Subject: Small survey vehicle for harbours and lakes

We survey harbours, reservoirs and coastal water for public authorities, and we want to replace our towed gear. Please design a small torpedo-shaped autonomous underwater vehicle. We will build 50 a year for our own crews.

It works down to 100 m, in sea and in fresh water. A mission is 20 km at 1.5 m/s, which is 3.7 hours. Lines often end at a quay wall, so it must turn on the spot. Each mission may carry a different dry instrument of up to 1 kg and 100 x 70 x 55 mm.

Two people launch it from an open boat. It may weigh 30 kg at most, and its rack takes 1,250 mm in length and 400 mm in width and height. It lies in the sun between dives and stays wet for weeks.

If power fails it must come up by itself. At the surface we need satellite position and Wi-Fi, with the antennas at least 120 mm above the water. A light must keep flashing for a week after the main supply dies.

We supply the acoustic modem (44 mm diameter, M16 x 1.5 stem, on top with a clear view), the echo sounder (47 mm diameter, 41 mm long, looking down) and the water probe (15 mm diameter, 62 mm long, in clean flow). Our boats carry 25.2 V, 4 A lithium chargers. Charging overnight, and switching on and off, must work with the hull closed.

The vehicle must come apart into sections with hand tools, so that a crew can swap a faulty one for a spare.

Our workshop turns, mills, welds and does sheet metal work, and we have regular suppliers for castings, mouldings, extrusions, printed parts, springs, rubber, circuit boards and coatings.

The designer's answer:

**What the water asks for**

At 100 m the sea presses with 10 bar, or 1 MPa. A vehicle that floats just light weighs what it displaces, so the 30 kg limit is really a limit on volume. I choose a pressure hull 200 mm in diameter and 670 mm long. The whole vehicle then displaces about 25.0 litres, or 25.6 kg of sea water. At 160 mm diameter the same dry volume needs 670 x (200/160)² = 1,047 mm, and with 451 mm of nose and tail that is too long for the rack. At 230 mm and the same length the hull displaces π x (1.15² - 1²) x 6.7 = 6.8 litres more, which makes about 32 kg and is too heavy.

Nose and tail flood, so only the middle has to hold pressure. I ballast for 25.0 kg, which leaves 0.6 kg of lift when the power fails.

**Steering beside a wall**

One stern propeller with fins is the usual layout. A fin of 100 cm² at 0.5 m/s gives about ½ x 1,025 x 0.5² x 0.01 = 1.3 N, and nothing at rest, so it can't turn on the spot. I use two side thrusters and a vertical one in a tunnel through the tail.

The side pods are toed out by 18 degrees. Their thrust then acts 158 cos 18° + 346 sin 18° = 257 mm from the vehicle's middle, instead of 158 mm, and costs 5% of the forward thrust. Their propellers are of opposite hand. Guards that are one piece with the tail run round the ducts and set the width at 363 mm.

With a drag coefficient of 0.41 on the hull's frontal area, 1.5 m/s costs ½ x 1,025 x 1.5² x 0.0314 x 0.41 = 15 N. A 75 mm ducted propeller should give about 37 N for 0.3 N m at 3,150 rpm, so the pair gives 2 x 37 x cos 18° = 70 N at rest. The motors are rated at 0.3 N m and drive directly, which saves a gearbox. The tunnel propeller takes about 0.17 N m for 16 N. At 461 mm from the vehicle's middle that is 7.4 N m, against about 2 N m of righting under water. Afloat its blades lie only 25 mm deep and may draw air; if tests show that, the unit must sit lower.

**Keeping the sea out of three shafts**

A dry pod would put 10 bar across a rotating lip seal. I fill each pod with oil instead. A spring pushes a piston into a rolling diaphragm: 1.3 N/mm x 14.5 mm = 19 N on 640 mm² keeps the oil 0.3 bar above the sea at any depth. Two seals stand back to back on a ground, hard-chromed land. A pair of 688 bearings takes the thrust, and a 625 at the other end floats on a wave washer. The 6 mm propeller seat sees 16 x 500 / (π x 6³) = 12 MPa in torsion at the 0.5 N m peak, before the cross pin's hole.

**Three tubes, four bands**

One long tube would have fewer seals, but a crew couldn't swap a section. I make three tubes of 264, 162 and 244 mm: battery and power aft, computer and mast in the middle, sensors and payload forward.

The wall is 3.5 mm of 6061-T6. Hoop stress at depth is 1 x 100 / 3.5 = 29 MPa, against about 275 MPa at yield. Ribs inside keep the longest thin bay to 162 mm, and the threads for switches and strobe are cut where the wall is thick. Each tube is turned from thick stock, so that ribs, sealing faces and flanges come from the same machine; at 50 a year that needs no tooling.

Threaded rings at this diameter can seize in salt. I use V-bands in two halves, 14 mm wide and flush with the hull. Their 20 degree flanks turn 0.8 mm of closing into 2 x 0.8 x tan 20° = 0.58 mm of take-up. At depth the sea presses the joints together, so the bands mainly hold against handling and trapped air. Each joint has two O-rings.

The bulkheads are 14 mm plates that bottom on a shoulder. The sea pushes π x 88² x 1 = 24 kN onto a ledge about 1.4 mm wide, which is 32 MPa. As a simply supported plate the middle sees 1.25 x (88/14)² = 49 MPa before the connector holes raise it; even tripled, that stays below yield.

Aluminium beside stainless steel in salt water needs protection, so the tubes are painted and each tube, bulkhead and pod carries zinc. Hard anodising under the paint isn't in the model yet. A cup-point screw in every band half bites into the metal flanges and bonds the band to the hull.

**Energy and payload**

The 25.2 V charger fixes six lithium cells in series. Eight in parallel make 48 x 3.6 x 3.5 = 605 Wh. I estimate a 130 W mean load, and 80% of the pack then lasts 3.7 hours. The cells lie low in the aft tube, in three printed cages, each cell on its own fusible neck. A socket on the tail takes the charger, and magnets work two reed switches through plastic housings in the hull.

The payload hangs under a tapped deck in the forward section, where a spare port waits for its connector. To make room in the weight, steel plates come off. Plates and shims in the nose set the pitch. Dry keel plates close to the centre of buoyancy set the reserve. A kilogram in sea water replaces three nose plates, one shim and four keel plates: 630 + 42 + 336 = 1,008 g.

**Above the waterline**

The waterline lies 93 mm over the hull's axis, and the antenna stands at 238 mm. An aluminium post carries the mast; the shells round it are printed nylon, which lets radio through. The strobe's lamp is 12 to 15 mm clear of the water, and a polished cone throws its light out level. Two primary cells feed it if the bus dies.

The modem stands bare on a plinth, as a cage round its head would shade its view. The probe sits on the tail's port shoulder, and the echo sounder looks through a window in the acetal nose. That nose has extra clearance at its pilot, as acetal grows in the sun.

The port switch lies 60 degrees from the top. At 30 degrees, like the starboard one, it would stand 35 mm ahead of the probe and cover 8 of its 15 mm. At 60 degrees about 30 mm of bare hull separates their lines. Afloat the switch is then 39 mm under water, where a hand with the magnet still reaches it.

**Making the tail**

The tail fairing carries guards, tunnel and sockets in one shape. A mould would need many side cores for 50 shots a year, so it is sintered from nylon powder. An aluminium ring and two brackets take the side thrusters' loads to the hull, and foam in the top lifts the heavy end.

**Assembly and service**

The thrusters are built, filled and sealed first, and the tunnel unit goes into the fairing before the tail ring. Battery, boards and sensors are built on frames outside the hull. The bulkheads and their frames slide into the tubes, and the tubes join while the bus is plugged; its loops let them part by 150 mm. The tail's wet leads are plugged while it is still held off the hull; nose and tail then hang on pins until their bands are closed. Wet plugs of different kinds don't fit each other's sockets. The relief valve is vented before any band comes off.

**Check against the brief**

- 100 m: the hull has margin against yielding by calculation; buckling, seals and fittings are to be tested under pressure.
- 1.5 m/s, 20 km and 3.7 hours: to be tested. The 130 W is an estimate, and at most a fifth of the pack is spare.
- Turning on the spot: to be tested. The two reaction torques add to 2 x 0.3 x cos 18° = 0.57 N m. With the centre of gravity an estimated 8 mm low, righting is 25 x 9.81 x 0.008 = 1.96 N m, so it heels about 17 degrees, and about 20 in fresh water, where keel plates come off and the 8 mm shrinks to about 7. Nothing controls roll; if it heels too far for the survey, ballast must go lower. The toe also leaves a sideways push of up to 2 x 37 x sin 18° = 23 N, so the stern swings wider than the nose.
- Payload of 1 kg and 100 x 70 x 55 mm: met for weight, and for room if its 100 mm lie along the hull. Across the hull, the deck's screw heads leave only 98 mm between them, so for that they must be countersunk. The boards have no outlet for it, so it needs its own battery; do the crews' instruments have one, or must we add an outlet?
- Mass: 25 kg as ballasted, met; the last trim is made in a tank. That is 12.5 kg for each of two people; the handle for the forward tube's threads is still to be drawn.
- Size: 1,121 x 363 x 363 mm in a rack of 1,250 x 400 x 400 mm, met.
- Sea and fresh water: met by changing plates (seven keel plates and a shim, 630 g, for 0.63 kg less lift), though with payload in fresh water the reserve falls to about 0.45 kg.
- Surfacing without power: to be tested. There is no drop weight, so more than about 0.6 litres of leakage sinks a dead vehicle, or 0.45 litres with payload in fresh water. A leak alarm makes it drive up while it still can. Do the crews want a drop weight added?
- Antennas: 145 mm above the water, 142 mm at worst against 120 mm, met when it floats level.
- Light for a week: 850 mAh at 3 mA is 283 hours, to be tested. The power switch must be on, and waves will hide so low a lamp at times.
- Charging overnight: 28 Ah at 4 A is 7 hours plus the final taper, met, though the diode that keeps the socket dead stops the pack a little short of full. Switching with the hull closed: not shown, as the magnet must reach its reed switch over 10.5 mm; to be tried with the chosen magnet.
- Supplied sensors: all three have their seats. No fitting stands in the probe's line, and its flow is to be tested. The modem does without a cage, which leaves its head open to knocks. As drawn, the mast still shades it ahead, and that misses the clear view of the brief; the width of the shadow is to be tested. Can the crews accept a narrow blind sector ahead of the modem? If not, modem or mast must move.
- Sun and weeks of wet: clearances and zinc are provided; the life is to be tested. Zinc does little in fresh water, so there the coating must protect, and bare parts such as the bulkheads and bands still need one.
- Sections with hand tools: met, as hex keys undo the band, bonding and lock screws and a screwdriver parts the tubes.

One more trade-off: the only vertical thruster sits at the tail, so the vehicle can't hover level. It dives by pointing its nose and driving.

design.py (build123d, millimetres) builds the pieces and their assembly, and ends with product, the parts list, where each made piece names the folder of its shop programs. Its other words: bodies: what moves as one, the first standing still; joins: how the copies of a body hold; joints: a tree, each at 0 in the pose drawn; flexible: thin and springy; springs: their two ends; cables: drawn only; order: each copy with the way it comes from, and how far; show: about six seconds of the product at work; stands: false if it is held, hung or bolted down; yearly: how many are made in a year; spec: the ratings, loads, sizes and flows of such a product; drives: what moves each axis; tools: tool points with their payload; balances: it walks, flies, swims or balances. Part 1 of 4:

FILE: design.py
"""Small modular autonomous underwater vehicle: a dry hull of three tubes, a flooded nose and tail, three thrusters."""

import functools
import math

from build123d import *

# Vehicle frame: X forward, Y to port, Z up, origin on the hull axis at the aft joint.
# Round hull pieces are built about their own z, with y up; their profiles are lists of (radius, z).

# Hull
HULL_R, HULL_WALL = 100, 3.5  # the longest bay yields at about 80 bar
JOINT_X = (0, 264, 426, 670)
AFT_L, MID_L, FORE_L = (b - a for a, b in zip(JOINT_X, JOINT_X[1:]))
EDGE = 0.5  # broken edges and lead-ins
NOSE_L, NOSE_WALL = 188, 6
NOSE_MOUTH_R, NOSE_MOUTH_L, NOSE_LAND, NOSE_FLOOR_R = 77, 18, 4, 25
NOSE_WINDOW_D, NOSE_VENT_D, NOSE_VENT_R = 50, 3, 90.5  # sonar window, which also floods the nose, and air vent under the band

# Hull joint: two flanges in a V-band, a spigot with two O-rings 165 x 3.55, stretched by 3%, in a bore of 176 H8
BAND_W, BAND_SEAT, BAND_GAP = 14, 7.2, 2.5
BAND_IN_R, FLANGE_R, FLANGE_T, FLANK = 91, 93, 3.7, 20
TAKE_UP = 0.8  # the band can close so far before it bottoms, which takes up 0.58 along the hull
BAND_BACK_R, NECK_R = FLANGE_R + TAKE_UP, BAND_IN_R - TAKE_UP
BAND_SCREW_R, BAND_LUG, BAND_POCKET_D = 97.3, 7, 6
BAND_NOTCH_W, BAND_NOTCH_L = 2.5, 3
PRY_SIZE, PRY_R = (14, 3), 88.5  # slots under the bands, in which a screwdriver parts the tubes
BORE_R, BORE_L, RIB_R, COLLAR_L = 88, 34, 86, 38
SPIGOT_R, SPIGOT_IN_R, SPIGOT_L, PILOT_L = 87.95, 82, 32, 4
PILOT_END = PILOT_L - 0.3  # a pilot stops short of its bulkhead, so that the flanges always meet
FUNNEL_L, FUNNEL_RISE = 3.5, 2  # 30 degree mouth of a spigot, which picks up the end ring of a frame
LEAD_L, LEAD_RISE = 2, 0.55  # 15 degree taper on a spigot's tip
RAMP_L, RAMP_RISE, RELIEF_W = 2.3, 0.85, 4.4  # 20 degree ramps that clear the O-rings at the bore's mouth and under the lock screw
NOSE_PILOT_R, NOSE_HANGER_D = 87.65, 6.5  # room for acetal to grow in the sun
GROOVE_Z, GROOVE_W, GROOVE_R = (16, 23.5), 4.8, 85.2
LOCK_Z, LOCK_ANGLE, LOCK_D, LOCK_DEPTH = 12, -25, 4.1, 2.5
# Tail and nose each hang on a grooved pin in their bulkhead, locked by a set screw, while the band is off
HANGER_D, HANGER_SEAT_D, HANGER_IN, HANGER_OUT, HANGER_GROOVE = 6, 5.97, 8, 18, (4, 4.4)
TAIL_HANGER, NOSE_HANGER = (77, LOCK_ANGLE), (82, 60)  # radius, angle from the top toward port
AFT_BAYS = [(64, AFT_L - COLLAR_L)]  # stretches of thin wall between the ribs
FORE_BAYS = [(76, 106), (118, 200)]
MID_BAYS = [(12, 84), (130, MID_L - 12)]
LIP_R, LIP_Z = 69, 124  # inner flange of the mast tube that carries its frame
HANDLE_X, HANDLE_DEPTH = (538, 632), 7

# Cathodic protection: each tube has a zinc anode on a bare seat over a rib, low on the port side, and in each band half
# a cup-point screw bites into the bare rims of both flanges, which bonds band, tubes and tail ring to those anodes
TUBE_ANODE_Z, TUBE_ANODE_ANGLE, TUBE_ANODE_R, TUBE_ANODE_D, TUBE_ANODE_H = (49, 104, 57), 140, 99, 20, 5  # aft, mast and forward tube
BOND_ANGLE, BOND_L = 45, 6

# Hull ports: M20 x 1.5 under a spot face, O-ring 20 x 2
PAD_R, PAD_D = 98, 39
PORT_D, PORT_PITCH, PORT_STEM, PORT_SHANK = 20, 1.5, 12, 3.5
PORT_GLAND_D, GLAND_DEPTH = 25.2, 1.5
CAP_D = 38
SWITCH_X, SWITCH_ANGLES = 46, (-30, 60)  # starboard, port; the port one keeps out of the water probe's line
SWITCH_RIM, SWITCH_H, SWITCH_TOP_D, SWITCH_EDGE, SWITCH_KEY, SWITCH_KEY_DEPTH = 6, 9.5, 26, 1, 5, 4
SWITCH_PIN_D, SWITCH_PIN_R, SWITCH_PIN_DEPTH = 2.5, 16, 3  # two holes in the rim, for a pin spanner
REED_D, REED_PITCH, REED_L, REED_HEAD = 8, 1, 11, 3  # M8 x 1
STROBE_X, STROBE_H, STROBE_ROUND = 483, 22, 3
STROBE_BOARD_D, STROBE_BOARD_Z, STROBE_ROOM_D, STROBE_ROOM_H = 14, 10.5, 12, 19  # the lamp stands 12 to 15 over the waterline
REFLECTOR_D, REFLECTOR_RIM, REFLECTOR_TIP_D = 11.8, 1.5, 1  # a 90 degree cone over the lamp
VENT_Z, VENT_ANGLE, VENT_PAD_D, VENT_THREAD, VENT_STEM = 57, 120, 22, 10, 11  # relief valve low on the port side, opened before any band comes off

# Bulkheads and what they carry, as (across, up) from the hull axis
BULKHEAD_T = 14
DRY_Z = PILOT_L + BULKHEAD_T
CONNECTOR_HOLE = 10.2
AFT_CONNECTORS = [(x, y) for y in (12, 39) for x in (-28, 0, 28)]  # three motors; above them charger, modem and water probe
FORE_CONNECTORS = [(x, 14) for x in (-24, 0, 24)]
# Kinds of wet connector, as (poles, thread of the locking sleeve, its pitch, diameter of the plug): no plug enters a socket of another kind
MOTOR_KIND, CHARGER_KIND, SIGNAL_KIND, MAST_KIND = (3, 10, 1, 15), (2, 12, 1, 15), (4, 8, 1, 12), (4, 7, 0.75, 9.5)
CONTACT_D, CONTACT_KEY_D, CONTACT_L = 1, 1.5, 4.5
DRIVER_PLACES = [(-50, 28, 90), (0, 61, 0), (50, 28, 90)]
DRIVER_SIZE, DRIVER_SPAN, DRIVER_EAR = (40, 22, 9), 33, 3
ANODE_AT, ANODE_D, ANODE_H = [(0, -14), (0, 45)], 26, 10  # aft, front
PULLER_AT = [(-60, 0), (60, 0)]  # M6 threads for the bar that draws a bulkhead out of its tube
SONAR_D, SONAR_H, SONAR_Z, SONAR_TOP, SONAR_SPAN = 47, 41, 36, -30, 28
SONAR_FOOT, SONAR_WIDTH, SONAR_OVERHANG = 27, 88, 14
CONNECTOR_AF, CONNECTOR_HEAD, CONNECTOR_STEM, CONNECTOR_NOSE, PLUG_L = 16, 6, 22, 10, 28
SHEET, BEND_R = 3, 3

# Ballast and buoyancy
# The keel plates lie dry beside the centre of buoyancy and set the reserve; the plates and shims in the nose set the pitch, 6 degrees a shim.
# Trim plates, shims and keel plates that float it level and 0.6 kg light, with the waterline 93 over the axis: sea 9, 7, 9 (as drawn); fresh water 9, 6, 2;
# with 1 kg on the payload deck, sea 6, 6, 5; fresh water 6, 5, 0 (0.45 kg light, waterline at 96).
TRIM_R, TRIM_TOP, TRIM_BOLTS = 75, -18, [(-36, -44), (36, -44)]
TRIM_T, TRIM_COUNT, SHIM_T, SHIM_COUNT = 5, 9, 1, 7
SPACER_D, SPACER_BORE, SPACER_L, STUD_L, STUD_IN = 14, 7, 62, 140, 7.5
KEEL_R, KEEL_TOP, KEEL_BOLTS, KEEL_T, KEEL_COUNT = 80, -30, [(-40, -52), (40, -52)], 2, 9
FOAM_X, FOAM_L, FOAM_R, FOAM_UP, FOAM_SHOULDER, FOAM_STEM, FOAM_ROUND = -57, 59, 76, 5, 13, (72, -45), 9
FOAM_BOLTS, FOAM_HOLE, FOAM_BOSS_D = [(-24, 40), (24, 40)], 5, 12

# Frames, battery and boards
FRAME_R, FRAME_T, FOOT_TOP = 81.5, 4, 7
FOOT_WINDOW, FOOT_BOLTS, FOOT_EAR_D = (88, 54), [(-73, 12), (0, -75), (73, 12)], 14  # two bolts stand above the rails, where the load pulls
RING_WINDOW_R, RING_WINDOW_EDGE, RING_WINDOW_UP, RING_DRAIN_R, RING_DRAIN_DOWN, RING_WAIST, WINDOW_CORNER = 69, 20, 14, 58, 18, (84, 26), 6
RING_NOTCH_D, RING_NOTCH_R = 28, 74.5  # the leads of the switches pass here as the frame slides in
BUS_AT, LEAK_SIZE, LEAK_SOCKET, LEAK_Z = (38, 42), (24, 20), (0, 4.5), (108, 80, 83)
BUS_D, BUS_BEND, CLIP_AT = 6, 20, (10, 74)  # the bus cable, the radius of its bends, and the M5 thread for its clip in an end ring
CLIP_D, CLIP_W, CLIP_T, CLIP_LINER, CLIP_BEND, CLIP_HOLE, CLIP_SCREW, CLIP_END = 5, 12, 0.8, 1.5, 1.5, 5.3, 11.5, 17.5  # a P-clip one size under the cable, so that it grips
CLIP_LINER_W, CLIP_LINER_RUN, CLIP_LINER_ARC = 14.4, 3.6, 272
RAIL_A, RAIL_Y, RAIL_L, SHORT_RAIL_L = 10, 52, 212, 110
BOARD_SIZE, BOARD_T, BOARD_SPAN, STANDOFF_H = (114, 100), 1.6, 80, 8
BOARD_AT, SHORT_BOARD_AT = 76, 55
DECK_SIZE, DECK_AT, DECK_SPAN, DECK_HOLES = (114, 44), 172, 28, (-36, -6, 6, 36)
PAYLOAD_SIZE, PAYLOAD_AT, PAYLOAD_SPAN, PAYLOAD_HOLES = (114, 64), 41, 50, [(x, y) for x in (-30, 0, 30) for y in (-20, 20)]
COMPUTER_SIZE, COMPUTER_SPAN, COMPUTER_END, COMPUTER_HOLE, COMPUTER_UP = (56, 85), (49, 58), 3.5, 2.7, 15  # Raspberry Pi model B, for M2.5
USB_SHELL, USB_GRIP, USB_IN, USB_AT = (12, 4.5, 12), (16, 8, 28), 9, (1, 54.5, 13.5)  # USB-A
CELL_D, CELL_L, CELL_PITCH, CELL_TOP, CELL_ROWS = 18.4, 65, 20, -23, (6, 6, 4)
CELLS = [((k - (n - 1) / 2) * CELL_PITCH, CELL_TOP - row * CELL_PITCH) for row, n in enumerate(CELL_ROWS) for k in range(n)]
CELL_BUTTON_D, CELL_BUTTON_H = 6.6, 1.2
CAGE_R, CAGE_TOP, CAGE_END, CAGE_EAR, CAGE_SHORT, CAGE_RIM, CAGE_LIP_D = 81, -10, 8, 16, 0.2, 1, 10
CAGE_PILLARS, CAGE_PILLAR_D = [(-68, -22), (0, -76), (68, -22)], 8
BUS_T, BUS_MARGIN, BUS_HEAD, BUS_CORNER, BUS_TAB_W, BUS_TAB_TOP, BUS_TAB_AT = 0.25, 7.5, 10, 4, 18, 0, 30
TONGUE_D, TONGUE_SLIT, NECK_W, TONGUE_WINDOW = 6, 0.6, 0.8, (10, 13)
LINK_H, LINK_T = 8, 2 * (CAGE_RIM - BUS_T)
PAD_T, PAD_GAP, PAD_RELIEF_D, MODULES = 8, 5.5, 9, 3
MODULE_Z = [FRAME_T + PAD_GAP + CAGE_RIM + k * (CELL_L + 2 * CAGE_RIM) for k in range(MODULES)]

# Sockets on the boards, as (across, toward the frame's foot) from the board's middle
# Those of the switches and the leak probe lie at the power board's aft end, and are plugged while the frame still stands out of its tube
POWER_SOCKETS = {"battery": (25, -40), "charger": (-8, -42), "starboard": (-28, 42), "tunnel": (0, 42), "port": (28, 42), "can 1": (-14, 43), "can 2": (14, 43), "can 3": (50, 28),
                 "modem": (-50, 15), "probe": (-50, 2), "power": (-41, 43), "stop": (41, 43), "leak": (-50, 28), "bus": (-31, -44)}
FUSE_AT, FUSE_PEG, BATTERY_PINS = (32, -21), 2.4, 7.2
CONTROL_SOCKETS = {"aft bus": (44, -20), "fore bus": (44, 20), "mast": (-44, 25), "usb": (-44, 13), "computer": (-44, 0), "leak": (-44, -24)}
SENSOR_SOCKETS = {"bus": (30, -40), "strobe": (0, -40), "imu": (44, -14), "backup": (-21, -40), "leak": (-38, -40), "depth": (-24, 38), "sonar": (0, 38)}
BMS_SIZE, UNIT_SIZE, BACKUP_SIZE, UNIT_SPAN, UNIT_X = (80, 36, 10), (38, 30, 14), (38, 35, 31), 30, 21
DESICCANT_SIZE, DESICCANT_AT = (60, 30, 8), (0, -25)

# Mast: streamlined outlines as (nose x, widest x, tail x, width)
MAST_X = 368
MAST_FOOT, MAST_FOOT_TOP, MAST_FOOT_SEAM, MAST_FOOT_STEP = (394, 364, 282, 45), 120, 115, 0.6
MAST_COLUMN, MAST_COLUMN_TOP = (388, 372, 338, 31), 234
MAST_HEAD, MAST_HEAD_TOP = (393, 362, 284, 42), 253
MAST_TAIL_W, MAST_WALL, MAST_FLOOR, MAST_KEY, MAST_ROUND = 5, 2.2, 4, 1.5, 1.5
LID_ROWS = [(0, 1, 1), (4, 0.95, 0.92), (7.5, 0.78, 0.74), (10, 0.45, 0.44)]  # height, share of the length and of the width
LID_ROOM, HEAD_DRAIN_AT, HEAD_DRAIN_D = 5, (314, 7.5), 4
LID_SCREW_X, LID_SCREW_Z, LID_GRIP, LID_BOSS = (308, 345), 245, 3, (8, 7)  # from the port side
MAST_SCREW_Z, MAST_SCREW_ANGLE, MAST_RECESS_D, MAST_RECESS_R = (124, 230), 32, 6, 17
POST_D, POST_BORE, POST_THREAD, POST_TOP = 18, 10.5, 16, 247  # its bore passes the antenna's plug
POST_FLANGE_D, POST_FLANGE_T, POST_PCD = 37, 6, 28
POST_DRAIN_D, POST_DRAIN_Z = 3, 9
CUP_D, CUP_L, CUP_BORE, CUP_FLOOR, CUP_FLANGE_D, CUP_FLANGE_T, CUP_GLAND_D = 11, 14, 7.5, 2, 18, 2, 16.2  # the mast's penetrator
ANTENNA_X, ANTENNA_SIZE, ANTENNA_LEAD_D = 329, (28, 19, 13), 2.8
ANTENNA_SOCKET_H, ANTENNA_BOSS_L, ANTENNA_NOSE, MAST_PLUG_L = 14.5, 8, 6, 17  # the plug lies over the post's nut

# Tail fairing, as rows of (x, half width, half height, fullness: 2 is an ellipse)
TAIL_ROWS = [(-BAND_SEAT, 100, 100, 2), (-28, 99.5, 100, 2), (-54, 96.5, 99, 2), (-82, 91, 96.5, 2), (-110, 84, 93, 2), (-140, 76, 88, 2.1),
             (-170, 68, 81, 2.3), (-196, 62, 73, 2.6), (-216, 57, 65, 3), (-230, 53, 57, 3.2), (-241, 46, 47, 3.2), (-248, 36, 35, 3), (-251, 24, 22, 2.6)]
TAIL_ROOM_ROWS = 10
TAIL_WALL = 4.5
# Guard, from its root over the top to its outer side: leading edge, trailing edge, thickness
GUARD_ROWS = [((-13, 62, 63), (-166, 48, 54), 20), ((-11, 82, 57), (-158, 74, 50), 10), ((-37, 101, 54), (-154, 97, 48), 6.5),
              ((-67, 122, 50.5), (-154, 119, 47), 5.3), ((-95, 145, 46), (-157, 139, 43.5), 5), ((-116, 163, 38), (-160, 156, 35.5), 5),
              ((-130, 175, 24), (-162, 169, 22), 5), ((-137, 180, 0), (-163, 175, 0), 5)]
# Blend of the guard's root: x, centre of its arc as (y, z), angle at which the arc meets the guard
BLEND_ROWS = [(-14, 110, 93, 232), (-22, 105.6, 99.2, 246), (-32, 103.2, 101, 254), (-48, 101, 101.6, 260), (-70, 97.8, 101.2, 262),
              (-100, 91.4, 100.1, 259), (-125, 86.8, 98.5, 256), (-142, 84.2, 97, 256), (-157, 81.2, 93.2, 250)]
BLEND_R, BLEND_START, BLEND_BACK = 45.2, 222, 4
FOIL, FOIL_EDGE = [(0.64, 0.42), (0.36, 0.5), (0.16, 0.45), (0.04, 0.28)], 1.6  # shares of chord and thickness; trailing edge
TAIL_RING_L, TAIL_SEAT_R, TAIL_RIM_R, TAIL_LAND_R, TAIL_WEB_R, TAIL_WEB_Z, TAIL_WEB_T = 20, 95.8, 87, 83, 63, 4, 6
TAIL_SCREWS = [(16, -32), (16, 32), (16, -148), (16, 148)]  # distance behind the joint, angle from the top
BRACKET_Y, BRACKET_L, BRACKET_W, BRACKET_FOOT, BRACKET_BOLTS = 69, 90, 20, 20.5, [(14, -4.5), (14, 4.5)]
SEAT_Y, TENON_Y, LEDGE_T, DRIVER_WAY_D = 80.5, 64, 4, 9  # socket of a pylon, and the holes in the underside that a driver reaches through
TUNNEL_X, TUNNEL_D, TUNNEL_WALL, TUNNEL_THRUSTER_Z = -156, 70, 3, -54
TUNNEL_VENT_D, TUNNEL_VENT_Z = 9, 77  # lets the air out of the tail
SPIDER_R, SPIDER_LUG_D, SPIDER_ARM_W = 39.5, 8, 6.5
STEADY_Z, STEADY_ANGLES, STEADY_T, SLEEVE_WALL, PRINT_PLAY = 68, (30, 150, 270), 3, 1.6, 0.3
DRAIN_X, DRAIN_D = (-35, -95), 10
SOCKET_X, SOCKET_ANGLE, SOCKET_RECESS_D, SOCKET_FLOOR_R, SOCKET_WALL = -50, -45, 22, 94, 5
PROBE_AT, PROBE_D, PROBE_L, PROBE_SPAN = (-39, 26.5, 107), 15, 62, 30  # x, angle, radius
PROBE_SEAT_R, PROBE_PAD_R = 99, 90
STERN_X, STERN_SIZE, STERN_T, STERN_BOLTS = -246.3, (20, 208), 5, [(3, -52), (3, 52)]
LEDGE_SIZE = (28, 115, 9)

# Acoustic modem
MODEM_X, MODEM_D, MODEM_H, MODEM_HEAD_D, MODEM_HEAD_H, MODEM_STEM = -50, 44, 20, 38, 34, 16
PLINTH_SIZE, PLINTH_CORNER, PLINTH_Z, PLINTH_TOP, PLINTH_ROUND = (56, 52), 14, 92, 113, 3
PLINTH_SEAM, PLINTH_STEP = 105, 0.6
PLINTH_BOLTS, PLINTH_HEAD_D, PLINTH_GRIP, PLINTH_BOSS_Z = (41, 34), 7.5, 10, 82

# Thruster: z runs aft from the middle of the pod's round nose, x points at the pylon
POD_AT, TOE = (-41, 158), 18
POD_D, POD_L, POD_TAPER_Z, POD_END_D = 42, 100, 92, 35
POD_THREAD, POD_THREAD_L, POD_CAP_ROOM_D, POD_CAP_ROOM_Z = 39, 6.5, 31, -10  # M39 x 1
POD_VENT_D, POD_VENT_Z = 4, -6.5
# Compensator: a spring of 1.3 N/mm pushes a piston into a rolling diaphragm of 640 mm2 with 19 N, which keeps the oil 0.3 bar over the sea.
# The piston can give 2 for 1.3 ml of warm oil (0.34 bar), and follow 4 for 2.5 ml of cold, squeezed or lost oil (0.21 bar)
PISTON_D, PISTON_Z, PISTON_HEAD, PISTON_ROUND, PISTON_GROOVE = 26, (-8, 0.5), 2, 1, (1.5, 1)  # width and depth of its groove
BLADDER_WALL, BLADDER_FOLD_Z, BLADDER_SQUEEZE = 0.5, -2.5, 0.3
SPRING_WIRE, SPRING_D, SPRING_COILS, SPRING_FREE, SPRING_SEAT_D, SPRING_SEAT_Z = 1.4, 20, 4, 29, 21, -16
POD_SEAM_Z, POD_SEAM_W, POD_SEAM_DEPTH = 39, 1, 0.4
POD_ANODE_Z, POD_ANODE_R, POD_ANODE_D, POD_ANODE_H = 73, 19.5, 14, 5
PLATE_D, PLATE_Z, PLATE_END, PLATE_BOSS_D, PLATE_GROOVE = 37.5, 7.5, 13, 20, (9.2, 2.1, 35.1)  # O-ring 34 x 1.5, stretched by 3%
POD_CORE_D, PLATE_RAMP_L, PLATE_EDGE = 38.1, 0.8, 0.15  # the plate's O-ring passes the thread's crests and climbs a ramp
OIL_HOLE_D, OIL_HOLE_R = 3, 11.8
STATOR_D, STATOR_Z, STATOR_L, ROTOR_D, AIR_GAP, WINDING_D, WINDING_L = 36, 17.5, 34, 22, 0.4, 32, 3.5
CHAMBER_D, CHAMBER_END, THROAT_D = 26, 64, 12
BEARING_D, BEARING_W, BEARING_Z = 16, 5, (8, 71, 76)  # a 625 that floats on a wave washer, and a pair of 688 that locate the shaft
BEARING_SEAT_D, FRONT_JOURNAL_D, JOURNAL_D = 16.01, 5.003, 8.004  # H7 and k5: only the inner rings are pressed
WAVE_SIZE, WAVE_H, WAVE_PRESS = (12.8, 15.6, 0.2), 0.9, 0.2
CIRCLIP_Z, CIRCLIP_D, CIRCLIP_W, SEAL_D, SEAL_Z, SEAL_W = 81, 16.8, 1.1, 18, 84, 7  # two seals stand back to back, with grease between them
# The shaft steps down toward the propeller, so that bearings and seals pass freely over what lies behind their seats
SHAFT_BODY_D, SHAFT_COLLAR_D, LAND_D, LAND_END, SHAFT_D, SHAFT_THREAD, SHAFT_END = 8, 10, 7, 101, 6, 4, 130
PIN_D, PIN_SEAT_D, PIN_L, PIN_Z = 2, 1.99, 12, 109
LEAD_Z, LEAD_D, LEAD_HOLE, LEAD_SEAL_D, LEAD_SEAL_L = 60.5, 4.5, 5, 7, 4
FILL_Z, FILL_SEAT_R, FILL_SEAT_D = 60, 18.5, 9.5
POD_FLAT, SADDLE_Z, SADDLE_T, SADDLE_W, SADDLE_BOLTS = 20, (50, 95), 9, 13, (78, 88)
STRUT_Z, STRUT_CHORD, STRUT_T, STRUT_BLEND = 57.5, 15, 8, 3
PYLON_FOOT_X, PYLON_FOOT_Y, PYLON_FOOT_SIZE, PYLON_FOOT_ROUND = -76, 91.5, (36, 6, 22), 4
PYLON_BOLTS = [(x, BRACKET_Y - PYLON_FOOT_Y) for x in (-8, 11.5)]
TENON_LEAD, TENON_CUT = 4, (6, 17.5)  # its cut corners lead it in, and let a driver pass to the pod's screw
HUB_T, HUB_D, HUB_BORE, HUB_PILOT, HUB_PCD = 5, 32, 12.6, 1.5, 24.5
STRUT_ANGLES, VANE_T, COLLAR_Z = (60, 180, 300), 4, 96
DUCT_Z, DUCT_D, DUCT_END_D, DUCT_BORE = (100, 125), 85, 81, 78
PROP_Z, PROP_L, PROP_HUB, PROP_D, TUNNEL_PROP_D, BLADES = 107, 15, (26, 16), 75, 67, 3
SHAFT_SHOULDER = PROP_Z + PROP_L + 0.1  # the nut tightens its washer on this, and leaves the hub unsqueezed
BLADE_ROWS = [(0.18, 14, 3.6), (0.5, 25, 2.8), (0.78, 37, 2.1), (1.02, 46, 1.6)]  # share of the radius, chord, thickness

# Metric threads: pitch, tap drill, clearance hole
THREADS = {3: (0.5, 2.5, 3.4), 4: (0.7, 3.3, 4.5), 5: (0.8, 4.2, 5.5), 6: (1, 5, 6.6)}
CLEAR = {d: row[2] for d, row in THREADS.items()}
BLIND, BULKHEAD_BLIND = 8, 9  # depth of the blind threads
INSERT_D, INSERT_L, PASSAGE_D = 5, 6, 10
PLUG_WAY_D = MOTOR_KIND[3] + 1  # a lead comes out through it with its plug on
SENSOR_WAY_D = SIGNAL_KIND[3] + 1  # the same for the leads of water probe and altimeter
ON, UNDER = (Align.CENTER, Align.CENTER, Align.MIN), (Align.CENTER, Align.CENTER, Align.MAX)


def sin(degrees):
    return math.sin(math.radians(degrees))


def cos(degrees):
    return math.cos(math.radians(degrees))


def tan(degrees):
    return math.tan(math.radians(degrees))


def grid(a, b):
    return [(i * a / 2, j * b / 2) for i in (-1, 1) for j in (-1, 1)]


def ring_of(radius, angles):
    return [(radius * cos(a), radius * sin(a)) for a in angles]


def from_top(radius, angle):
    return radius * sin(angle), radius * cos(angle)


def facing(at, way, across=None):
    """A place at a point whose z axis points the given way."""
    return Location(Plane(origin=at, z_dir=way, x_dir=across) if across else Plane(origin=at, z_dir=way))


def on_tube(z, angle, radius):
    """A place on a round hull piece, facing outward, at an angle from the top."""
    return facing((radius * sin(angle), radius * cos(angle), z), (sin(angle), cos(angle), 0), (0, 0, 1))


def on_tail(x, angle, radius):
    """The same in the vehicle's frame."""
    return facing((x, radius * sin(angle), radius * cos(angle)), (0, sin(angle), cos(angle)), (1, 0, 0))


def on_side(z, angle, radius):
    """A place on a small round piece, facing outward, at an angle from its x axis."""
    return on_tube(z, 90 - angle, radius)


def below(x, y, z):
    """A place on a face that looks toward -z."""
    return Pos(x, y, z) * Rot(180, 0, 0)


def section(points):
    """The half section of a round piece."""
    with BuildSketch(Plane.XZ) as half:
        Polygon(*points, align=None)
    return half.sketch


def from_end(points, length):
    """A profile as it lies at the far end of a piece."""
    return [(r, length - z) for r, z in reversed(points)]


@functools.cache
def drilled(d, depth, point=118):
    """The room of a drilled hole, down from z = 0."""
    with BuildPart() as hole:
        revolve(section([(0, 1), (d / 2, 1), (d / 2, -depth), (0, -depth - d / 2 / tan(point / 2))]), Axis.Z)
    return hole.part


def drill_depth(d, depth):
    """How deep the tap drill goes under a blind thread."""
    return depth + 2 * THREADS[d][0]


@functools.cache
def tapped(d, depth, point=140):
    """The room of a blind tapped hole, down from z = 0."""
    with BuildPart() as hole:
        add(drilled(THREADS[d][1], drill_depth(d, depth), point))
        with Locations((0, 0, 1)):
            Cylinder(d / 2, depth + 1, align=UNDER)
    return hole.part


# ---------------------------------------------------------------- hull

def flank_z(radius):
    return FLANGE_T + (FLANGE_R - radius) * tan(FLANK)


def band_seat(radius=HULL_R):
    """Flange and neck under a band, from the joint's face outward."""
    return [(FLANGE_R - EDGE, 0), (FLANGE_R, EDGE), (FLANGE_R, FLANGE_T), (NECK_R, flank_z(NECK_R)), (NECK_R, BAND_SEAT), (radius, BAND_SEAT)]


def tube_end():
    """The band's seat on a tube, and the broken edge of the shoulder beside it."""
    return [*band_seat(HULL_R - EDGE), (HULL_R, BAND_SEAT + EDGE)]


def socket_profile():
    """The sealing bore of a tube, from its mouth inward."""
    return [(BORE_R + RAMP_RISE, 0), (BORE_R, RAMP_L), (BORE_R, BORE_L), (RIB_R, BORE_L)]


def relief_profile():
    """A shallow groove that keeps the O-rings off the edge of the lock screw's hole as they pass."""
    a, b = LOCK_Z - RELIEF_W / 2, LOCK_Z + RELIEF_W / 2
    return [(BORE_R, a - RAMP_L), (BORE_R + RAMP_RISE, a), (BORE_R + RAMP_RISE, b), (BORE_R, b + RAMP_L)]


def spigot_profile(length, mouth=(EDGE, EDGE)):
    """The outside of a spigot, from its first groove over its tip into its mouth."""
    grooves = [p for z in GROOVE_Z for p in ((SPIGOT_R, z), (GROOVE_R, z), (GROOVE_R, z + GROOVE_W), (SPIGOT_R, z + GROOVE_W))]
    return [*grooves, (SPIGOT_R, length - LEAD_L), (SPIGOT_R - LEAD_RISE, length), (SPIGOT_IN_R + mouth[0], length), (SPIGOT_IN_R, length - mouth[1])]


def pilot_profile(radius=SPIGOT_R):
    """The short spigot of nose and tail ring, which keeps a bulkhead in its bore."""
    return [(radius - EDGE, -PILOT_END), (radius, EDGE - PILOT_END), (radius, 0)]


def tube_section(length, bays):
    inside = [p for a, b in bays for p in ((RIB_R, a), (HULL_R - HULL_WALL, a), (HULL_R - HULL_WALL, b), (RIB_R, b))]
    bore = sorted([*socket_profile(), *relief_profile()], key=lambda p: p[1])
    return section([*bore, *inside, *from_end(bore, length), *from_end(tube_end(), length)[::-1], *tube_end()[::-1]])


@functools.cache
def port_room():
    """Spot face, O-ring gland and thread of a hull port."""
    with BuildPart() as room:
        revolve(section([(0, HULL_WALL), (PAD_D / 2, HULL_WALL), (PAD_D / 2, 0), (PORT_GLAND_D / 2, 0), (PORT_GLAND_D / 2, -GLAND_DEPTH),
                         (PORT_D / 2 + 0.1, -GLAND_DEPTH), (PORT_D / 2 + 0.1, -PORT_SHANK), (PORT_D / 2, -PORT_SHANK), (PORT_D / 2, -PORT_D), (0, -PORT_D)]), Axis.Z)
    return room.part


@functools.cache
def anode_seat(d):
    """Spot face and blind thread for a zinc anode."""
    with BuildPart() as room:
        Cylinder(d / 2 + EDGE, HULL_WALL, align=ON)
        add(tapped(4, BLIND))
    return room.part


def lock_places(length, radius=HULL_R):
    return [on_tube(z, LOCK_ANGLE, radius) for z in (LOCK_Z, length - LOCK_Z)]


SWITCH_PLACES = [on_tube(SWITCH_X, angle, PAD_R) for angle in SWITCH_ANGLES]
STROBE_PLACE = on_tube(STROBE_X - JOINT_X[2], 0, PAD_R)
VENT_PLACE = on_tube(VENT_Z, VENT_ANGLE, PAD_R)
HANDLE_PLACES = [on_tube(x - JOINT_X[2], 0, HULL_R) for x in HANDLE_X]
MAST_PLACE = on_tube(MAST_X - JOINT_X[1], 0, PAD_R)
MID_LOCK_PLACES = [on_tube(z, LOCK_ANGLE, SPIGOT_R) for z in (-LOCK_Z, MID_L + LOCK_Z)]
TUBE_ANODE_PLACES = [on_tube(z, TUBE_ANODE_ANGLE, TUBE_ANODE_R) for z in TUBE_ANODE_Z]
POST_BOLTS = ring_of(POST_PCD / 2, (45, 135, 225, 315))


def make_aft_tube():
    with BuildPart() as tube:
        revolve(tube_section(AFT_L, AFT_BAYS), Axis.Z)
        with Locations(*SWITCH_PLACES):
            add(port_room(), mode=Mode.SUBTRACT)
        with Locations(*lock_places(AFT_L)):
            Hole(4 / 2, HULL_R - RIB_R)
        with Locations(TUBE_ANODE_PLACES[0]):
            add(anode_seat(TUBE_ANODE_D), mode=Mode.SUBTRACT)
    return tube.part


def make_forward_tube():
    with BuildPart() as tube:
        revolve(tube_section(FORE_L, FORE_BAYS), Axis.Z)
        with Locations(STROBE_PLACE):
            add(port_room(), mode=Mode.SUBTRACT)
        with Locations(VENT_PLACE):
            Cylinder(VENT_PAD_D / 2, HULL_WALL, align=ON, mode=Mode.SUBTRACT)
            Hole(VENT_THREAD / 2, HULL_R - SPIGOT_IN_R)
        with Locations(*lock_places(FORE_L)):
            Hole(4 / 2, HULL_R - RIB_R)
        with Locations(*HANDLE_PLACES):  # threads for a carrying handle
            add(tapped(4, HANDLE_DEPTH), mode=Mode.SUBTRACT)
        with Locations(TUBE_ANODE_PLACES[2]):
            add(anode_seat(TUBE_ANODE_D), mode=Mode.SUBTRACT)
    return tube.part


def make_mast_tube():
    (a, b), (c, d) = MID_BAYS
    thin = HULL_R - HULL_WALL
    end = [*from_end(spigot_profile(SPIGOT_L, (FUNNEL_RISE, FUNNEL_L)), 0), (SPIGOT_R, 0), *tube_end()]
    inside = [(SPIGOT_IN_R, d), (thin, d), (thin, c), (LIP_R, c), (LIP_R, LIP_Z), (RIB_R, LIP_Z), (RIB_R, b), (thin, b), (thin, a), (SPIGOT_IN_R, a)]
    with BuildPart() as tube:
        revolve(section([*end, *from_end(end, MID_L), *inside]), Axis.Z)
        with Locations(MAST_PLACE):
            Cylinder(PAD_D / 2, HULL_WALL, align=ON, mode=Mode.SUBTRACT)
            Hole(CUP_GLAND_D / 2, GLAND_DEPTH)
            Hole(CUP_D / 2, HULL_R - SPIGOT_IN_R)
            with Locations(*POST_BOLTS):
                add(tapped(5, BLIND), mode=Mode.SUBTRACT)
        with Locations(TUBE_ANODE_PLACES[1]):
            add(anode_seat(TUBE_ANODE_D), mode=Mode.SUBTRACT)
        with Locations(*MID_LOCK_PLACES):
            add(drilled(LOCK_D, LOCK_DEPTH), mode=Mode.SUBTRACT)
        with Locations(*[(x, y, LIP_Z) for x, y in FOOT_BOLTS]):
            Hole(4 / 2, c - LIP_Z + 1)
        with BuildSketch(*[Plane(on_tube(z, angle, PRY_R)) for z in (0, MID_L) for angle in (0, 180)]):
            SlotOverall(*PRY_SIZE, rotation=90)
        extrude(amount=HULL_R - PRY_R, mode=Mode.SUBTRACT)
    return tube.part


def band_profile():
    half = [(HULL_R, BAND_W / 2 - EDGE), (HULL_R - EDGE, BAND_W / 2), (BAND_IN_R, BAND_W / 2), (BAND_IN_R, flank_z(BAND_IN_R)), (BAND_BACK_R, flank_z(BAND_BACK_R))]
    return [*half, *from_end(half, 0)]


def make_band_half():
    """One end takes the screw's head, the other its thread."""
    with BuildPart() as band:
        revolve(section(band_profile()), Axis.Z)
        split(bisect_by=Plane.YZ.offset(BAND_GAP / 2))
        with Locations(*[(0, side * BAND_SCREW_R, edge * BAND_W / 2) for side in (-1, 1) for edge in (-1, 1)]):
            Box(2 * BAND_NOTCH_L, 2 * BAND_W, 2 * BAND_NOTCH_W, mode=Mode.SUBTRACT)
        for side, d in ((1, CLEAR[3]), (-1, 3)):
            with Locations(facing((BAND_LUG, side * BAND_SCREW_R, 0), (1, 0, 0))):
                Cylinder(BAND_POCKET_D / 2, HULL_R / 2, align=ON, mode=Mode.SUBTRACT)
                Hole(d / 2, BAND_LUG)
        with Locations(on_tube(0, BOND_ANGLE, HULL_R)):
            Hole(4 / 2, HULL_R - BAND_IN_R)
    return band.part


def bulkhead_section():
    return section([(0, PILOT_L), (SPIGOT_R - EDGE, PILOT_L), (SPIGOT_R, PILOT_L + EDGE), *spigot_profile(BORE_L), (SPIGOT_IN_R, DRY_Z), (0, DRY_Z)])


DRIVER_BOLTS = [(x + side * DRIVER_SPAN / 2 * cos(a), y + side * DRIVER_SPAN / 2 * sin(a)) for x, y, a in DRIVER_PLACES for side in (-1, 1)]


def make_bulkhead(connectors, dry_threads, wet_threads, lock_angle, hanger_at):
    """A plug with its wet face toward -z; threads are lists of (size, places)."""
    with BuildPart() as plug:
        revolve(bulkhead_section(), Axis.Z)
        with Locations(*connectors):
            Hole(CONNECTOR_HOLE / 2)
        for d, places in dry_threads:
            with Locations(*[(x, y, DRY_Z) for x, y in places]):
                add(tapped(d, BULKHEAD_BLIND), mode=Mode.SUBTRACT)
        for d, places in wet_threads:
            with Locations(*[below(x, y, PILOT_L) for x, y in places]):
                add(tapped(d, BULKHEAD_BLIND), mode=Mode.SUBTRACT)
        with Locations(below(*hanger_at, PILOT_L)):
            add(drilled(HANGER_SEAT_D, HANGER_IN + 1, 140), mode=Mode.SUBTRACT)
        with Locations(on_tube(LOCK_Z, lock_angle, SPIGOT_R)):
            add(drilled(LOCK_D, LOCK_DEPTH), mode=Mode.SUBTRACT)
    return plug.part


AFT_BULKHEAD = (AFT_CONNECTORS, [(4, FOOT_BOLTS), (3, DRIVER_BOLTS)], [(5, ANODE_AT[:1]), (6, PULLER_AT)], LOCK_ANGLE, from_top(*TAIL_HANGER))
FRONT_BULKHEAD = (FORE_CONNECTORS, [(4, FOOT_BOLTS)], [(5, ANODE_AT[1:]), (6, PULLER_AT + TRIM_BOLTS)], -LOCK_ANGLE, from_top(NOSE_HANGER[0], -NOSE_HANGER[1]))


def make_aft_bulkhead():
    return make_bulkhead(*AFT_BULKHEAD)


def make_front_bulkhead():
    return make_bulkhead(*FRONT_BULKHEAD)


def hanger_profile():
    """Its z runs from the joint into tail or nose."""
    r, root = HANGER_D / 2, -PILOT_L - HANGER_IN
    return [(r - 0.3, root), (r, root + 1), (r, HANGER_OUT - 2), (r - 1, HANGER_OUT)]


def make_hanger_pin():
    profile, (d, wide) = hanger_profile(), HANGER_GROOVE
    with BuildPart() as pin:
        revolve(section([(0, profile[0][1]), *profile, (0, HANGER_OUT)]), Axis.Z)
        with Locations((0, 0, LOCK_Z)):
            Cylinder(HANGER_D, wide, mode=Mode.SUBTRACT)
            Cylinder(d / 2, wide)
    return pin.part


def nose_point(angle, wall=0):
    """A point of the nose's ellipse, outside or a wall further in."""
    return (HULL_R - wall) * cos(angle), BAND_SEAT + (NOSE_L - wall) * sin(angle)


NOSE_ROOM = (math.degrees(math.asin((NOSE_MOUTH_L + NOSE_LAND - BAND_SEAT) / (NOSE_L - NOSE_WALL))), math.degrees(math.acos(NOSE_FLOOR_R / (HULL_R - NOSE_WALL))))
NOSE_MOUTH = [(NOSE_MOUTH_R + EDGE, -PILOT_END), (NOSE_MOUTH_R, EDGE - PILOT_END), (NOSE_MOUTH_R, NOSE_MOUTH_L)]


def make_nose():
    first, last = (nose_point(a, NOSE_WALL) for a in NOSE_ROOM)
    with BuildPart() as nose:
        with BuildSketch(Plane.XZ):
            with BuildLine():
                Polyline(first, (first[0], NOSE_MOUTH_L), *NOSE_MOUTH[::-1], *pilot_profile(NOSE_PILOT_R), *band_seat())
                EllipticalCenterArc((0, BAND_SEAT), HULL_R, NOSE_L, start_angle=0, arc_size=90)
                Polyline((0, BAND_SEAT + NOSE_L), (0, last[1]), last)
                EllipticalCenterArc((0, BAND_SEAT), HULL_R - NOSE_WALL, NOSE_L - NOSE_WALL, start_angle=NOSE_ROOM[0], arc_size=NOSE_ROOM[1] - NOSE_ROOM[0])
            make_face()
        revolve(axis=Axis.Z)
        with Locations(on_tube(SONAR_Z, 180, HULL_R)):
            Hole(NOSE_WINDOW_D / 2, HULL_R / 2)
        with Locations((0, NOSE_VENT_R, 0)):
            Hole(NOSE_VENT_D / 2, NOSE_MOUTH_L + 1)
        with Locations(from_top(*NOSE_HANGER)):
            Hole(NOSE_HANGER_D / 2, NOSE_MOUTH_L + 1)
        with Locations(on_tube(LOCK_Z, NOSE_HANGER[1], HULL_R)):
            Hole(4 / 2, HULL_R - NOSE_HANGER[0])
    return nose.part


def stem_profile():
    """The threaded stem of a port fitting, from its tip to the face that seats on the hull."""
    return [(PORT_D / 2 - 1, -PORT_STEM), (PORT_D / 2, 1 - PORT_STEM), (PORT_D / 2, 0)]


REED_THREAD_Z, REED_FLOOR = REED_L + 2 * REED_PITCH - PORT_STEM, REED_L + 4 * REED_PITCH - PORT_STEM
SWITCH_PINS = [Pos(0, side * SWITCH_PIN_R, SWITCH_RIM) for side in (-1, 1)]


def switch_top():
    """A flat disc with a round boss on it, from the middle outward."""
    return [(SWITCH_TOP_D / 2 - SWITCH_EDGE, SWITCH_H), (SWITCH_TOP_D / 2, SWITCH_H - SWITCH_EDGE), (SWITCH_TOP_D / 2, SWITCH_RIM),
            (CAP_D / 2 - SWITCH_EDGE, SWITCH_RIM), (CAP_D / 2, SWITCH_RIM - SWITCH_EDGE)]


def make_switch_housing():
    """A magnet held on the top works the reed switch inside; the hexagon takes a key."""
    core = (REED_D - REED_PITCH) / 2
    with BuildPart() as housing:
        revolve(section([(0, REED_FLOOR), (core, REED_FLOOR), (core, REED_THREAD_Z), (REED_D / 2, REED_THREAD_Z), (REED_D / 2, -PORT_STEM), *stem_profile(),
                         (CAP_D / 2, 0), *switch_top()[::-1], (0, SWITCH_H)]), Axis.Z)
        with BuildSketch(Plane.XY.offset(SWITCH_H)):
            RegularPolygon(SWITCH_KEY / 2, 6, major_radius=False)
        extrude(amount=-SWITCH_KEY_DEPTH, mode=Mode.SUBTRACT)
        with Locations(*SWITCH_PINS):
            add(drilled(SWITCH_PIN_D, SWITCH_PIN_DEPTH), mode=Mode.SUBTRACT)
    return housing.part


STROBE_BORE = STROBE_BOARD_D + 0.2


def make_strobe_cap():
    with BuildPart() as cap:
        revolve(section([(0, STROBE_ROOM_H), (STROBE_ROOM_D / 2, STROBE_ROOM_H), (STROBE_ROOM_D / 2, STROBE_BOARD_Z), (STROBE_BORE / 2, STROBE_BOARD_Z),
                         (STROBE_BORE / 2, EDGE - PORT_STEM), (STROBE_BORE / 2 + EDGE, -PORT_STEM), *stem_profile(), (CAP_D / 2 - STROBE_ROUND, 0),
                         (CAP_D / 2, STROBE_ROUND), (CAP_D / 2, STROBE_H), (0, STROBE_H)]), Axis.Z)
        fillet(cap.edges().sort_by(Axis.Z)[-1], STROBE_ROUND)
    return cap.part


def reflector_profile():
    """From its tip to its back, which lies on z = 0."""
    r, tip = REFLECTOR_D / 2, REFLECTOR_TIP_D / 2
    return [(tip, tip - r - REFLECTOR_RIM), (r, -REFLECTOR_RIM), (r, 0)]


def make_strobe_reflector():
    """It hangs in the cap's roof, and throws the lamp's light out level, all round."""
    profile = reflector_profile()
    with BuildPart() as reflector:
        revolve(section([(0, profile[0][1]), *profile, (0, 0)]), Axis.Z)
    return reflector.part


# ---------------------------------------------------------------- mast, built in the vehicle's frame

def streamline(shape, z, inset=0.0, long=1.0, wide=1.0):
    """A teardrop outline at height z: an elliptical nose, two arcs and a narrow tail."""
    nose, widest, tail, width = shape
    middle = (nose + tail) / 2
    nose, widest, tail = (middle + (x - middle) * long for x in (nose - inset, widest, tail + 3 * inset))
    half, tip = (width / 2 - inset) * wide, MAST_TAIL_W / 2 * wide
    with BuildSketch(Plane.XY.offset(z)) as outline:
        with BuildLine():
            EllipticalCenterArc((widest, 0), nose - widest, half, start_angle=90, arc_size=180, rotation=180)
            for side in (-1, 1):
                TangentArc((widest, side * half), (tail, side * tip), tangent=(-1, 0))
            Line((tail, -tip), (tail, tip))
        make_face()
    return outline.sketch


POST_HOLE, HEAD_FLOOR = POST_D + 0.4, MAST_COLUMN_TOP + MAST_FLOOR
POST_SHOULDER = MAST_COLUMN_TOP - MAST_KEY - 0.5 - PAD_R


def post_profile():
    top, recess = POST_TOP - PAD_R, CUP_FLANGE_D / 2 + 0.05
    return [(POST_BORE / 2, CUP_FLANGE_T), (recess, CUP_FLANGE_T), (recess, 0.3), (recess + 0.3, 0), (POST_FLANGE_D / 2, 0),
            (POST_FLANGE_D / 2, POST_FLANGE_T), (POST_D / 2, POST_FLANGE_T), (POST_D / 2, POST_SHOULDER - EDGE), (POST_D / 2 - EDGE, POST_SHOULDER),
            (POST_THREAD / 2, POST_SHOULDER), (POST_THREAD / 2, top - 1), (POST_THREAD / 2 - 1, top), (POST_BORE / 2, top)]


def make_mast_post():
    """It is flooded, and its flange holds the penetrator down; it comes off over the plug of the penetrator's lead."""
    with BuildPart() as post:
        revolve(section(post_profile()), Axis.Z)
        with Locations(*POST_BOLTS):
            Hole(CLEAR[5] / 2)
        with Locations(on_side(POST_DRAIN_Z, 90, POST_D / 2)):
            Hole(POST_DRAIN_D / 2, POST_D / 2)
    return post.part


def cup_outside():
    r = CUP_D / 2 - 0.05
    return [(r - EDGE, -CUP_L), (r, EDGE - CUP_L), (r, 0), (CUP_FLANGE_D / 2, 0), (CUP_FLANGE_D / 2, CUP_FLANGE_T)]


CUP_HOLE, POTTING_L = ANTENNA_LEAD_D + 0.2, CUP_L - CUP_FLOOR + CUP_FLANGE_T


def make_mast_penetrator():
    """A cup in the hull's wall: its floor dams the potting, and bears it against the sea."""
    with BuildPart() as cup:
        revolve(section([(0, -CUP_L), *cup_outside(), (0, CUP_FLANGE_T)]), Axis.Z)
        with Locations((0, 0, CUP_FLANGE_T)):
            CounterBoreHole(CUP_HOLE / 2, CUP_BORE / 2, POTTING_L)
    return cup.part

def make_mast_foot():
    """A flooded fairing over the post's flange."""
    with BuildPart() as foot:
        extrude(streamline(MAST_FOOT, MAST_FOOT_SEAM), HULL_R - MAST_FOOT_SEAM - MAST_FLOOR)
        extrude(streamline(MAST_FOOT, MAST_FOOT_SEAM, MAST_FOOT_STEP), MAST_FOOT_TOP - MAST_FOOT_SEAM)
        fillet(foot.faces().sort_by(Axis.Z)[-1].edges(), MAST_ROUND)
        with Locations((MAST_X, 0, 0)):
            Cylinder(HULL_R, 2 * HULL_R, rotation=(0, 90, 0), mode=Mode.SUBTRACT)  # saddle
            Cylinder(POST_FLANGE_D / 2 + EDGE, PAD_R + 2 * POST_FLANGE_T, align=ON, mode=Mode.SUBTRACT)
            Hole(POST_HOLE / 2, MAST_FOOT_TOP + 1)
            with Locations(on_side(PAD_R + POST_DRAIN_Z, 90, POST_FLANGE_D / 2)):  # the post drains here
                Hole(POST_DRAIN_D / 2, POST_D / 2)
        extrude(streamline(MAST_COLUMN, MAST_FOOT_TOP, -0.2), -MAST_KEY, mode=Mode.SUBTRACT)
    return foot.part


def mast_screw_places(radius):
    return [Pos(MAST_X, 0, 0) * on_side(z, side * MAST_SCREW_ANGLE, radius) for side in (-1, 1) for z in MAST_SCREW_Z]


def make_mast_column():
    with BuildPart() as column:
        extrude(streamline(MAST_COLUMN, MAST_FOOT_TOP - MAST_KEY), MAST_COLUMN_TOP - MAST_FOOT_TOP + 2 * MAST_KEY)
        with Locations((MAST_X, 0, MAST_COLUMN_TOP)):
            Hole(POST_HOLE / 2, MAST_COLUMN_TOP)
        with Locations(*mast_screw_places(MAST_RECESS_R)):  # recessed seats of the inserts
            Cylinder(MAST_RECESS_D / 2, POST_D, align=ON, mode=Mode.SUBTRACT)
            Hole(4 / 2, POST_D)
    return column.part


def lid_screw_place(x):
    """A place on the port flank of the mast's head, facing outward, with its x axis level."""
    _, widest, tail, width = MAST_HEAD
    rise = (width - MAST_TAIL_W) / 2
    radius = ((widest - tail) ** 2 + rise ** 2) / (2 * rise)
    angle = math.degrees(math.asin((widest - x) / radius))
    return facing((x, width / 2 - radius * (1 - cos(angle)), LID_SCREW_Z), (-sin(angle), cos(angle), 0), (-cos(angle), -sin(angle), 0))


LID_PLACES = [lid_screw_place(x) for x in LID_SCREW_X]


def make_mast_head():
    with BuildPart() as head:
        extrude(streamline(MAST_HEAD, MAST_COLUMN_TOP), MAST_HEAD_TOP - MAST_COLUMN_TOP)
        extrude(streamline(MAST_HEAD, MAST_COLUMN_TOP + MAST_FLOOR, MAST_WALL), MAST_HEAD_TOP, mode=Mode.SUBTRACT)
        extrude(streamline(MAST_COLUMN, MAST_COLUMN_TOP, -0.2), MAST_KEY, mode=Mode.SUBTRACT)
        with Locations((MAST_X, 0, MAST_COLUMN_TOP)):
            Hole(POST_THREAD / 2 + 0.3, 2 * MAST_FLOOR)
        with Locations(*LID_PLACES):
            with Locations((0, 0, -LID_GRIP)):  # flat pads for the lid's bosses
                Box(LID_BOSS[0], LID_BOSS[0], LID_GRIP / 2, align=ON)
            Hole(CLEAR[3] / 2, LID_GRIP + 1)
        with Locations(*[(HEAD_DRAIN_AT[0], side * HEAD_DRAIN_AT[1], MAST_COLUMN_TOP) for side in (-1, 1)]):  # the head drains as it surfaces
            Hole(HEAD_DRAIN_D / 2, MAST_FLOOR + 1)
    return head.part


def make_mast_lid():
    with BuildPart() as lid:
        loft([streamline(MAST_HEAD, MAST_HEAD_TOP + z, 0, long, wide) for z, long, wide in LID_ROWS])
        extrude(streamline(MAST_HEAD, MAST_HEAD_TOP, MAST_WALL + 0.2), -MAST_KEY)
        extrude(streamline(MAST_HEAD, MAST_HEAD_TOP - MAST_KEY, 3 * MAST_WALL), MAST_KEY + LID_ROOM, mode=Mode.SUBTRACT)
        with Locations(*[place * Pos(0, 0, -LID_GRIP) for place in LID_PLACES]):  # bosses that the screws draw onto the head's wall
            with Locations((0, -LID_BOSS[0] / 2, 0)):
                Box(LID_BOSS[0], MAST_HEAD_TOP + LID_ROOM / 2 - LID_SCREW_Z + LID_BOSS[0] / 2, LID_BOSS[1], align=(Align.CENTER, Align.MIN, Align.MAX))
            Hole(4 / 2, LID_BOSS[1] + 1)
    return lid.part


# ---------------------------------------------------------------- thrusters

def pod_outside():
    return [(POD_D / 2 - 0.3, 0), (POD_D / 2, 0.3), (POD_D / 2, POD_TAPER_Z), (POD_END_D / 2, POD_L)]


def pod_motor_bore():
    """The motor's side of the pod, from the end of its thread inward."""
    stack_end = STATOR_Z + STATOR_L
    room, room_end = WINDING_D / 2 + 1, stack_end + WINDING_L + 1
    return [(POD_CORE_D / 2, PLATE_Z), (PLATE_D / 2, PLATE_Z + PLATE_RAMP_L), (PLATE_D / 2, PLATE_END),
            (STATOR_D / 2 + 0.3, PLATE_END), (STATOR_D / 2 + 0.02, PLATE_END + 1), (STATOR_D / 2 + 0.02, stack_end),
            (room, stack_end), (room, room_end), (CHAMBER_D / 2, room_end), (CHAMBER_D / 2, CHAMBER_END), (THROAT_D / 2, CHAMBER_END)]


def pod_seal_bore():
    """The propeller's side of the pod, from its mouth inward."""
    return [(SEAL_D / 2 + EDGE, POD_L), (SEAL_D / 2, POD_L - 1.5), (SEAL_D / 2, SEAL_Z), (BEARING_D / 2 + 0.2, SEAL_Z), (BEARING_SEAT_D / 2, SEAL_Z - 1),
            (BEARING_SEAT_D / 2, BEARING_Z[1]), (THROAT_D / 2, BEARING_Z[1])]


HUB_BOLTS = ring_of(HUB_PCD / 2, STRUT_ANGLES)
THREAD_RELIEF = (POD_THREAD + 0.3, 2)  # diameter, width
POD_CAP_NECK_R = POD_THREAD / 2 - 0.8
FILL_PLACE, POD_ANODE_PLACE = on_side(FILL_Z, -90, FILL_SEAT_R), on_side(POD_ANODE_Z, 90, POD_ANODE_R)


def make_pod_housing():
    relief_d, relief_w = THREAD_RELIEF
    thread = [(POD_THREAD / 2, 0), (POD_THREAD / 2, PLATE_Z - relief_w), (relief_d / 2, PLATE_Z - relief_w), (relief_d / 2, PLATE_Z)]
    with BuildPart() as pod:
        revolve(section([*pod_outside(), *pod_seal_bore(), *pod_motor_bore()[::-1], *thread[::-1]]), Axis.Z)
        revolve(section([(POD_D / 2 - depth, POD_SEAM_Z + along) for depth, along in ((0, 0), (POD_SEAM_DEPTH, 0), (POD_SEAM_DEPTH, POD_SEAM_W), (0, POD_SEAM_W))]),
                Axis.Z, mode=Mode.SUBTRACT)
        with Locations((0, 0, CIRCLIP_Z)):
            Cylinder(CIRCLIP_D / 2, CIRCLIP_W, align=ON, mode=Mode.SUBTRACT)
        with Locations((POD_FLAT, 0, SADDLE_Z[0] - 0.2)):  # seat of the pylon
            Box(POD_D, POD_D, POD_L, align=(Align.MIN, Align.CENTER, Align.MIN), mode=Mode.SUBTRACT)
        with Locations(*[on_side(z, 0, POD_FLAT) for z in SADDLE_BOLTS]):
            add(tapped(4, BLIND), mode=Mode.SUBTRACT)
        with Locations(on_side(LEAD_Z, 0, POD_FLAT)):
            CounterBoreHole(LEAD_HOLE / 2, LEAD_SEAL_D / 2, LEAD_SEAL_L, POD_FLAT / 2)
        with Locations(FILL_PLACE):
            Cylinder(FILL_SEAT_D / 2, HULL_WALL, align=ON, mode=Mode.SUBTRACT)
            Hole(4 / 2, FILL_SEAT_R / 2)
        with Locations(POD_ANODE_PLACE):
            add(anode_seat(POD_ANODE_D), mode=Mode.SUBTRACT)
        with Locations(*[(x, y, POD_L) for x, y in HUB_BOLTS]):
            add(tapped(3, BLIND - 1), mode=Mode.SUBTRACT)
    return pod.part


def make_pod_cap():
    """The sea reaches piston and bladder through two holes, which also take a pin spanner."""
    with BuildPart() as cap:
        with BuildSketch(Plane.XZ):
            with BuildLine():
                Polyline((0, -POD_D / 2), (0, SPRING_SEAT_Z), (SPRING_SEAT_D / 2, SPRING_SEAT_Z), (SPRING_SEAT_D / 2, POD_CAP_ROOM_Z),
                         (POD_CAP_ROOM_D / 2, POD_CAP_ROOM_Z), (POD_CAP_ROOM_D / 2, POD_THREAD_L - EDGE),
                         (POD_CAP_ROOM_D / 2 + EDGE, POD_THREAD_L), (POD_THREAD / 2 - 0.7, POD_THREAD_L), (POD_THREAD / 2, POD_THREAD_L - 0.7),
                         (POD_THREAD / 2, THREAD_RELIEF[1]), (POD_CAP_NECK_R, THREAD_RELIEF[1]), (POD_CAP_NECK_R, 0), (POD_D / 2, 0))
                CenterArc((0, 0), POD_D / 2, 0, -90)
            make_face()
        revolve(axis=Axis.Z)
        with Locations(on_side(POD_VENT_Z, 90, 0)):
            Hole(POD_VENT_D / 2, POD_D)
    return cap.part


PISTON_FLOOR = PISTON_Z[1] - PISTON_HEAD
SPRING_L = PISTON_FLOOR - SPRING_SEAT_Z


def make_compensator_piston():
    """Its groove shows in the cap's vents while the pod is full; a pin holds it there until the fill screw is in."""
    (skirt, head), (wide, deep) = PISTON_Z, PISTON_GROOVE
    with BuildPart() as piston:
        with Locations((0, 0, head)):
            Cylinder(PISTON_D / 2, head - skirt, align=UNDER)
        fillet(piston.edges().sort_by(Axis.Z)[-1], PISTON_ROUND)
        with Locations((0, 0, POD_VENT_Z)):
            Cylinder(PISTON_D, wide, mode=Mode.SUBTRACT)
            Cylinder(PISTON_D / 2 - deep, wide)
        with Locations((0, 0, PISTON_FLOOR)):
            Cylinder(SPRING_SEAT_D / 2, head - skirt, align=UNDER, mode=Mode.SUBTRACT)
    return piston.part


def make_compensator_spring():
    return make_sleeve(SPRING_D - 2 * SPRING_WIRE, SPRING_D, SPRING_L)


PLATE_FLOOR = BEARING_Z[0] - WAVE_H
PLATE_R, PLATE_BOSS_Z, PLATE_SEAT_R = PLATE_D / 2 - 0.03, PLATE_FLOOR - 2.1, BEARING_SEAT_D / 2
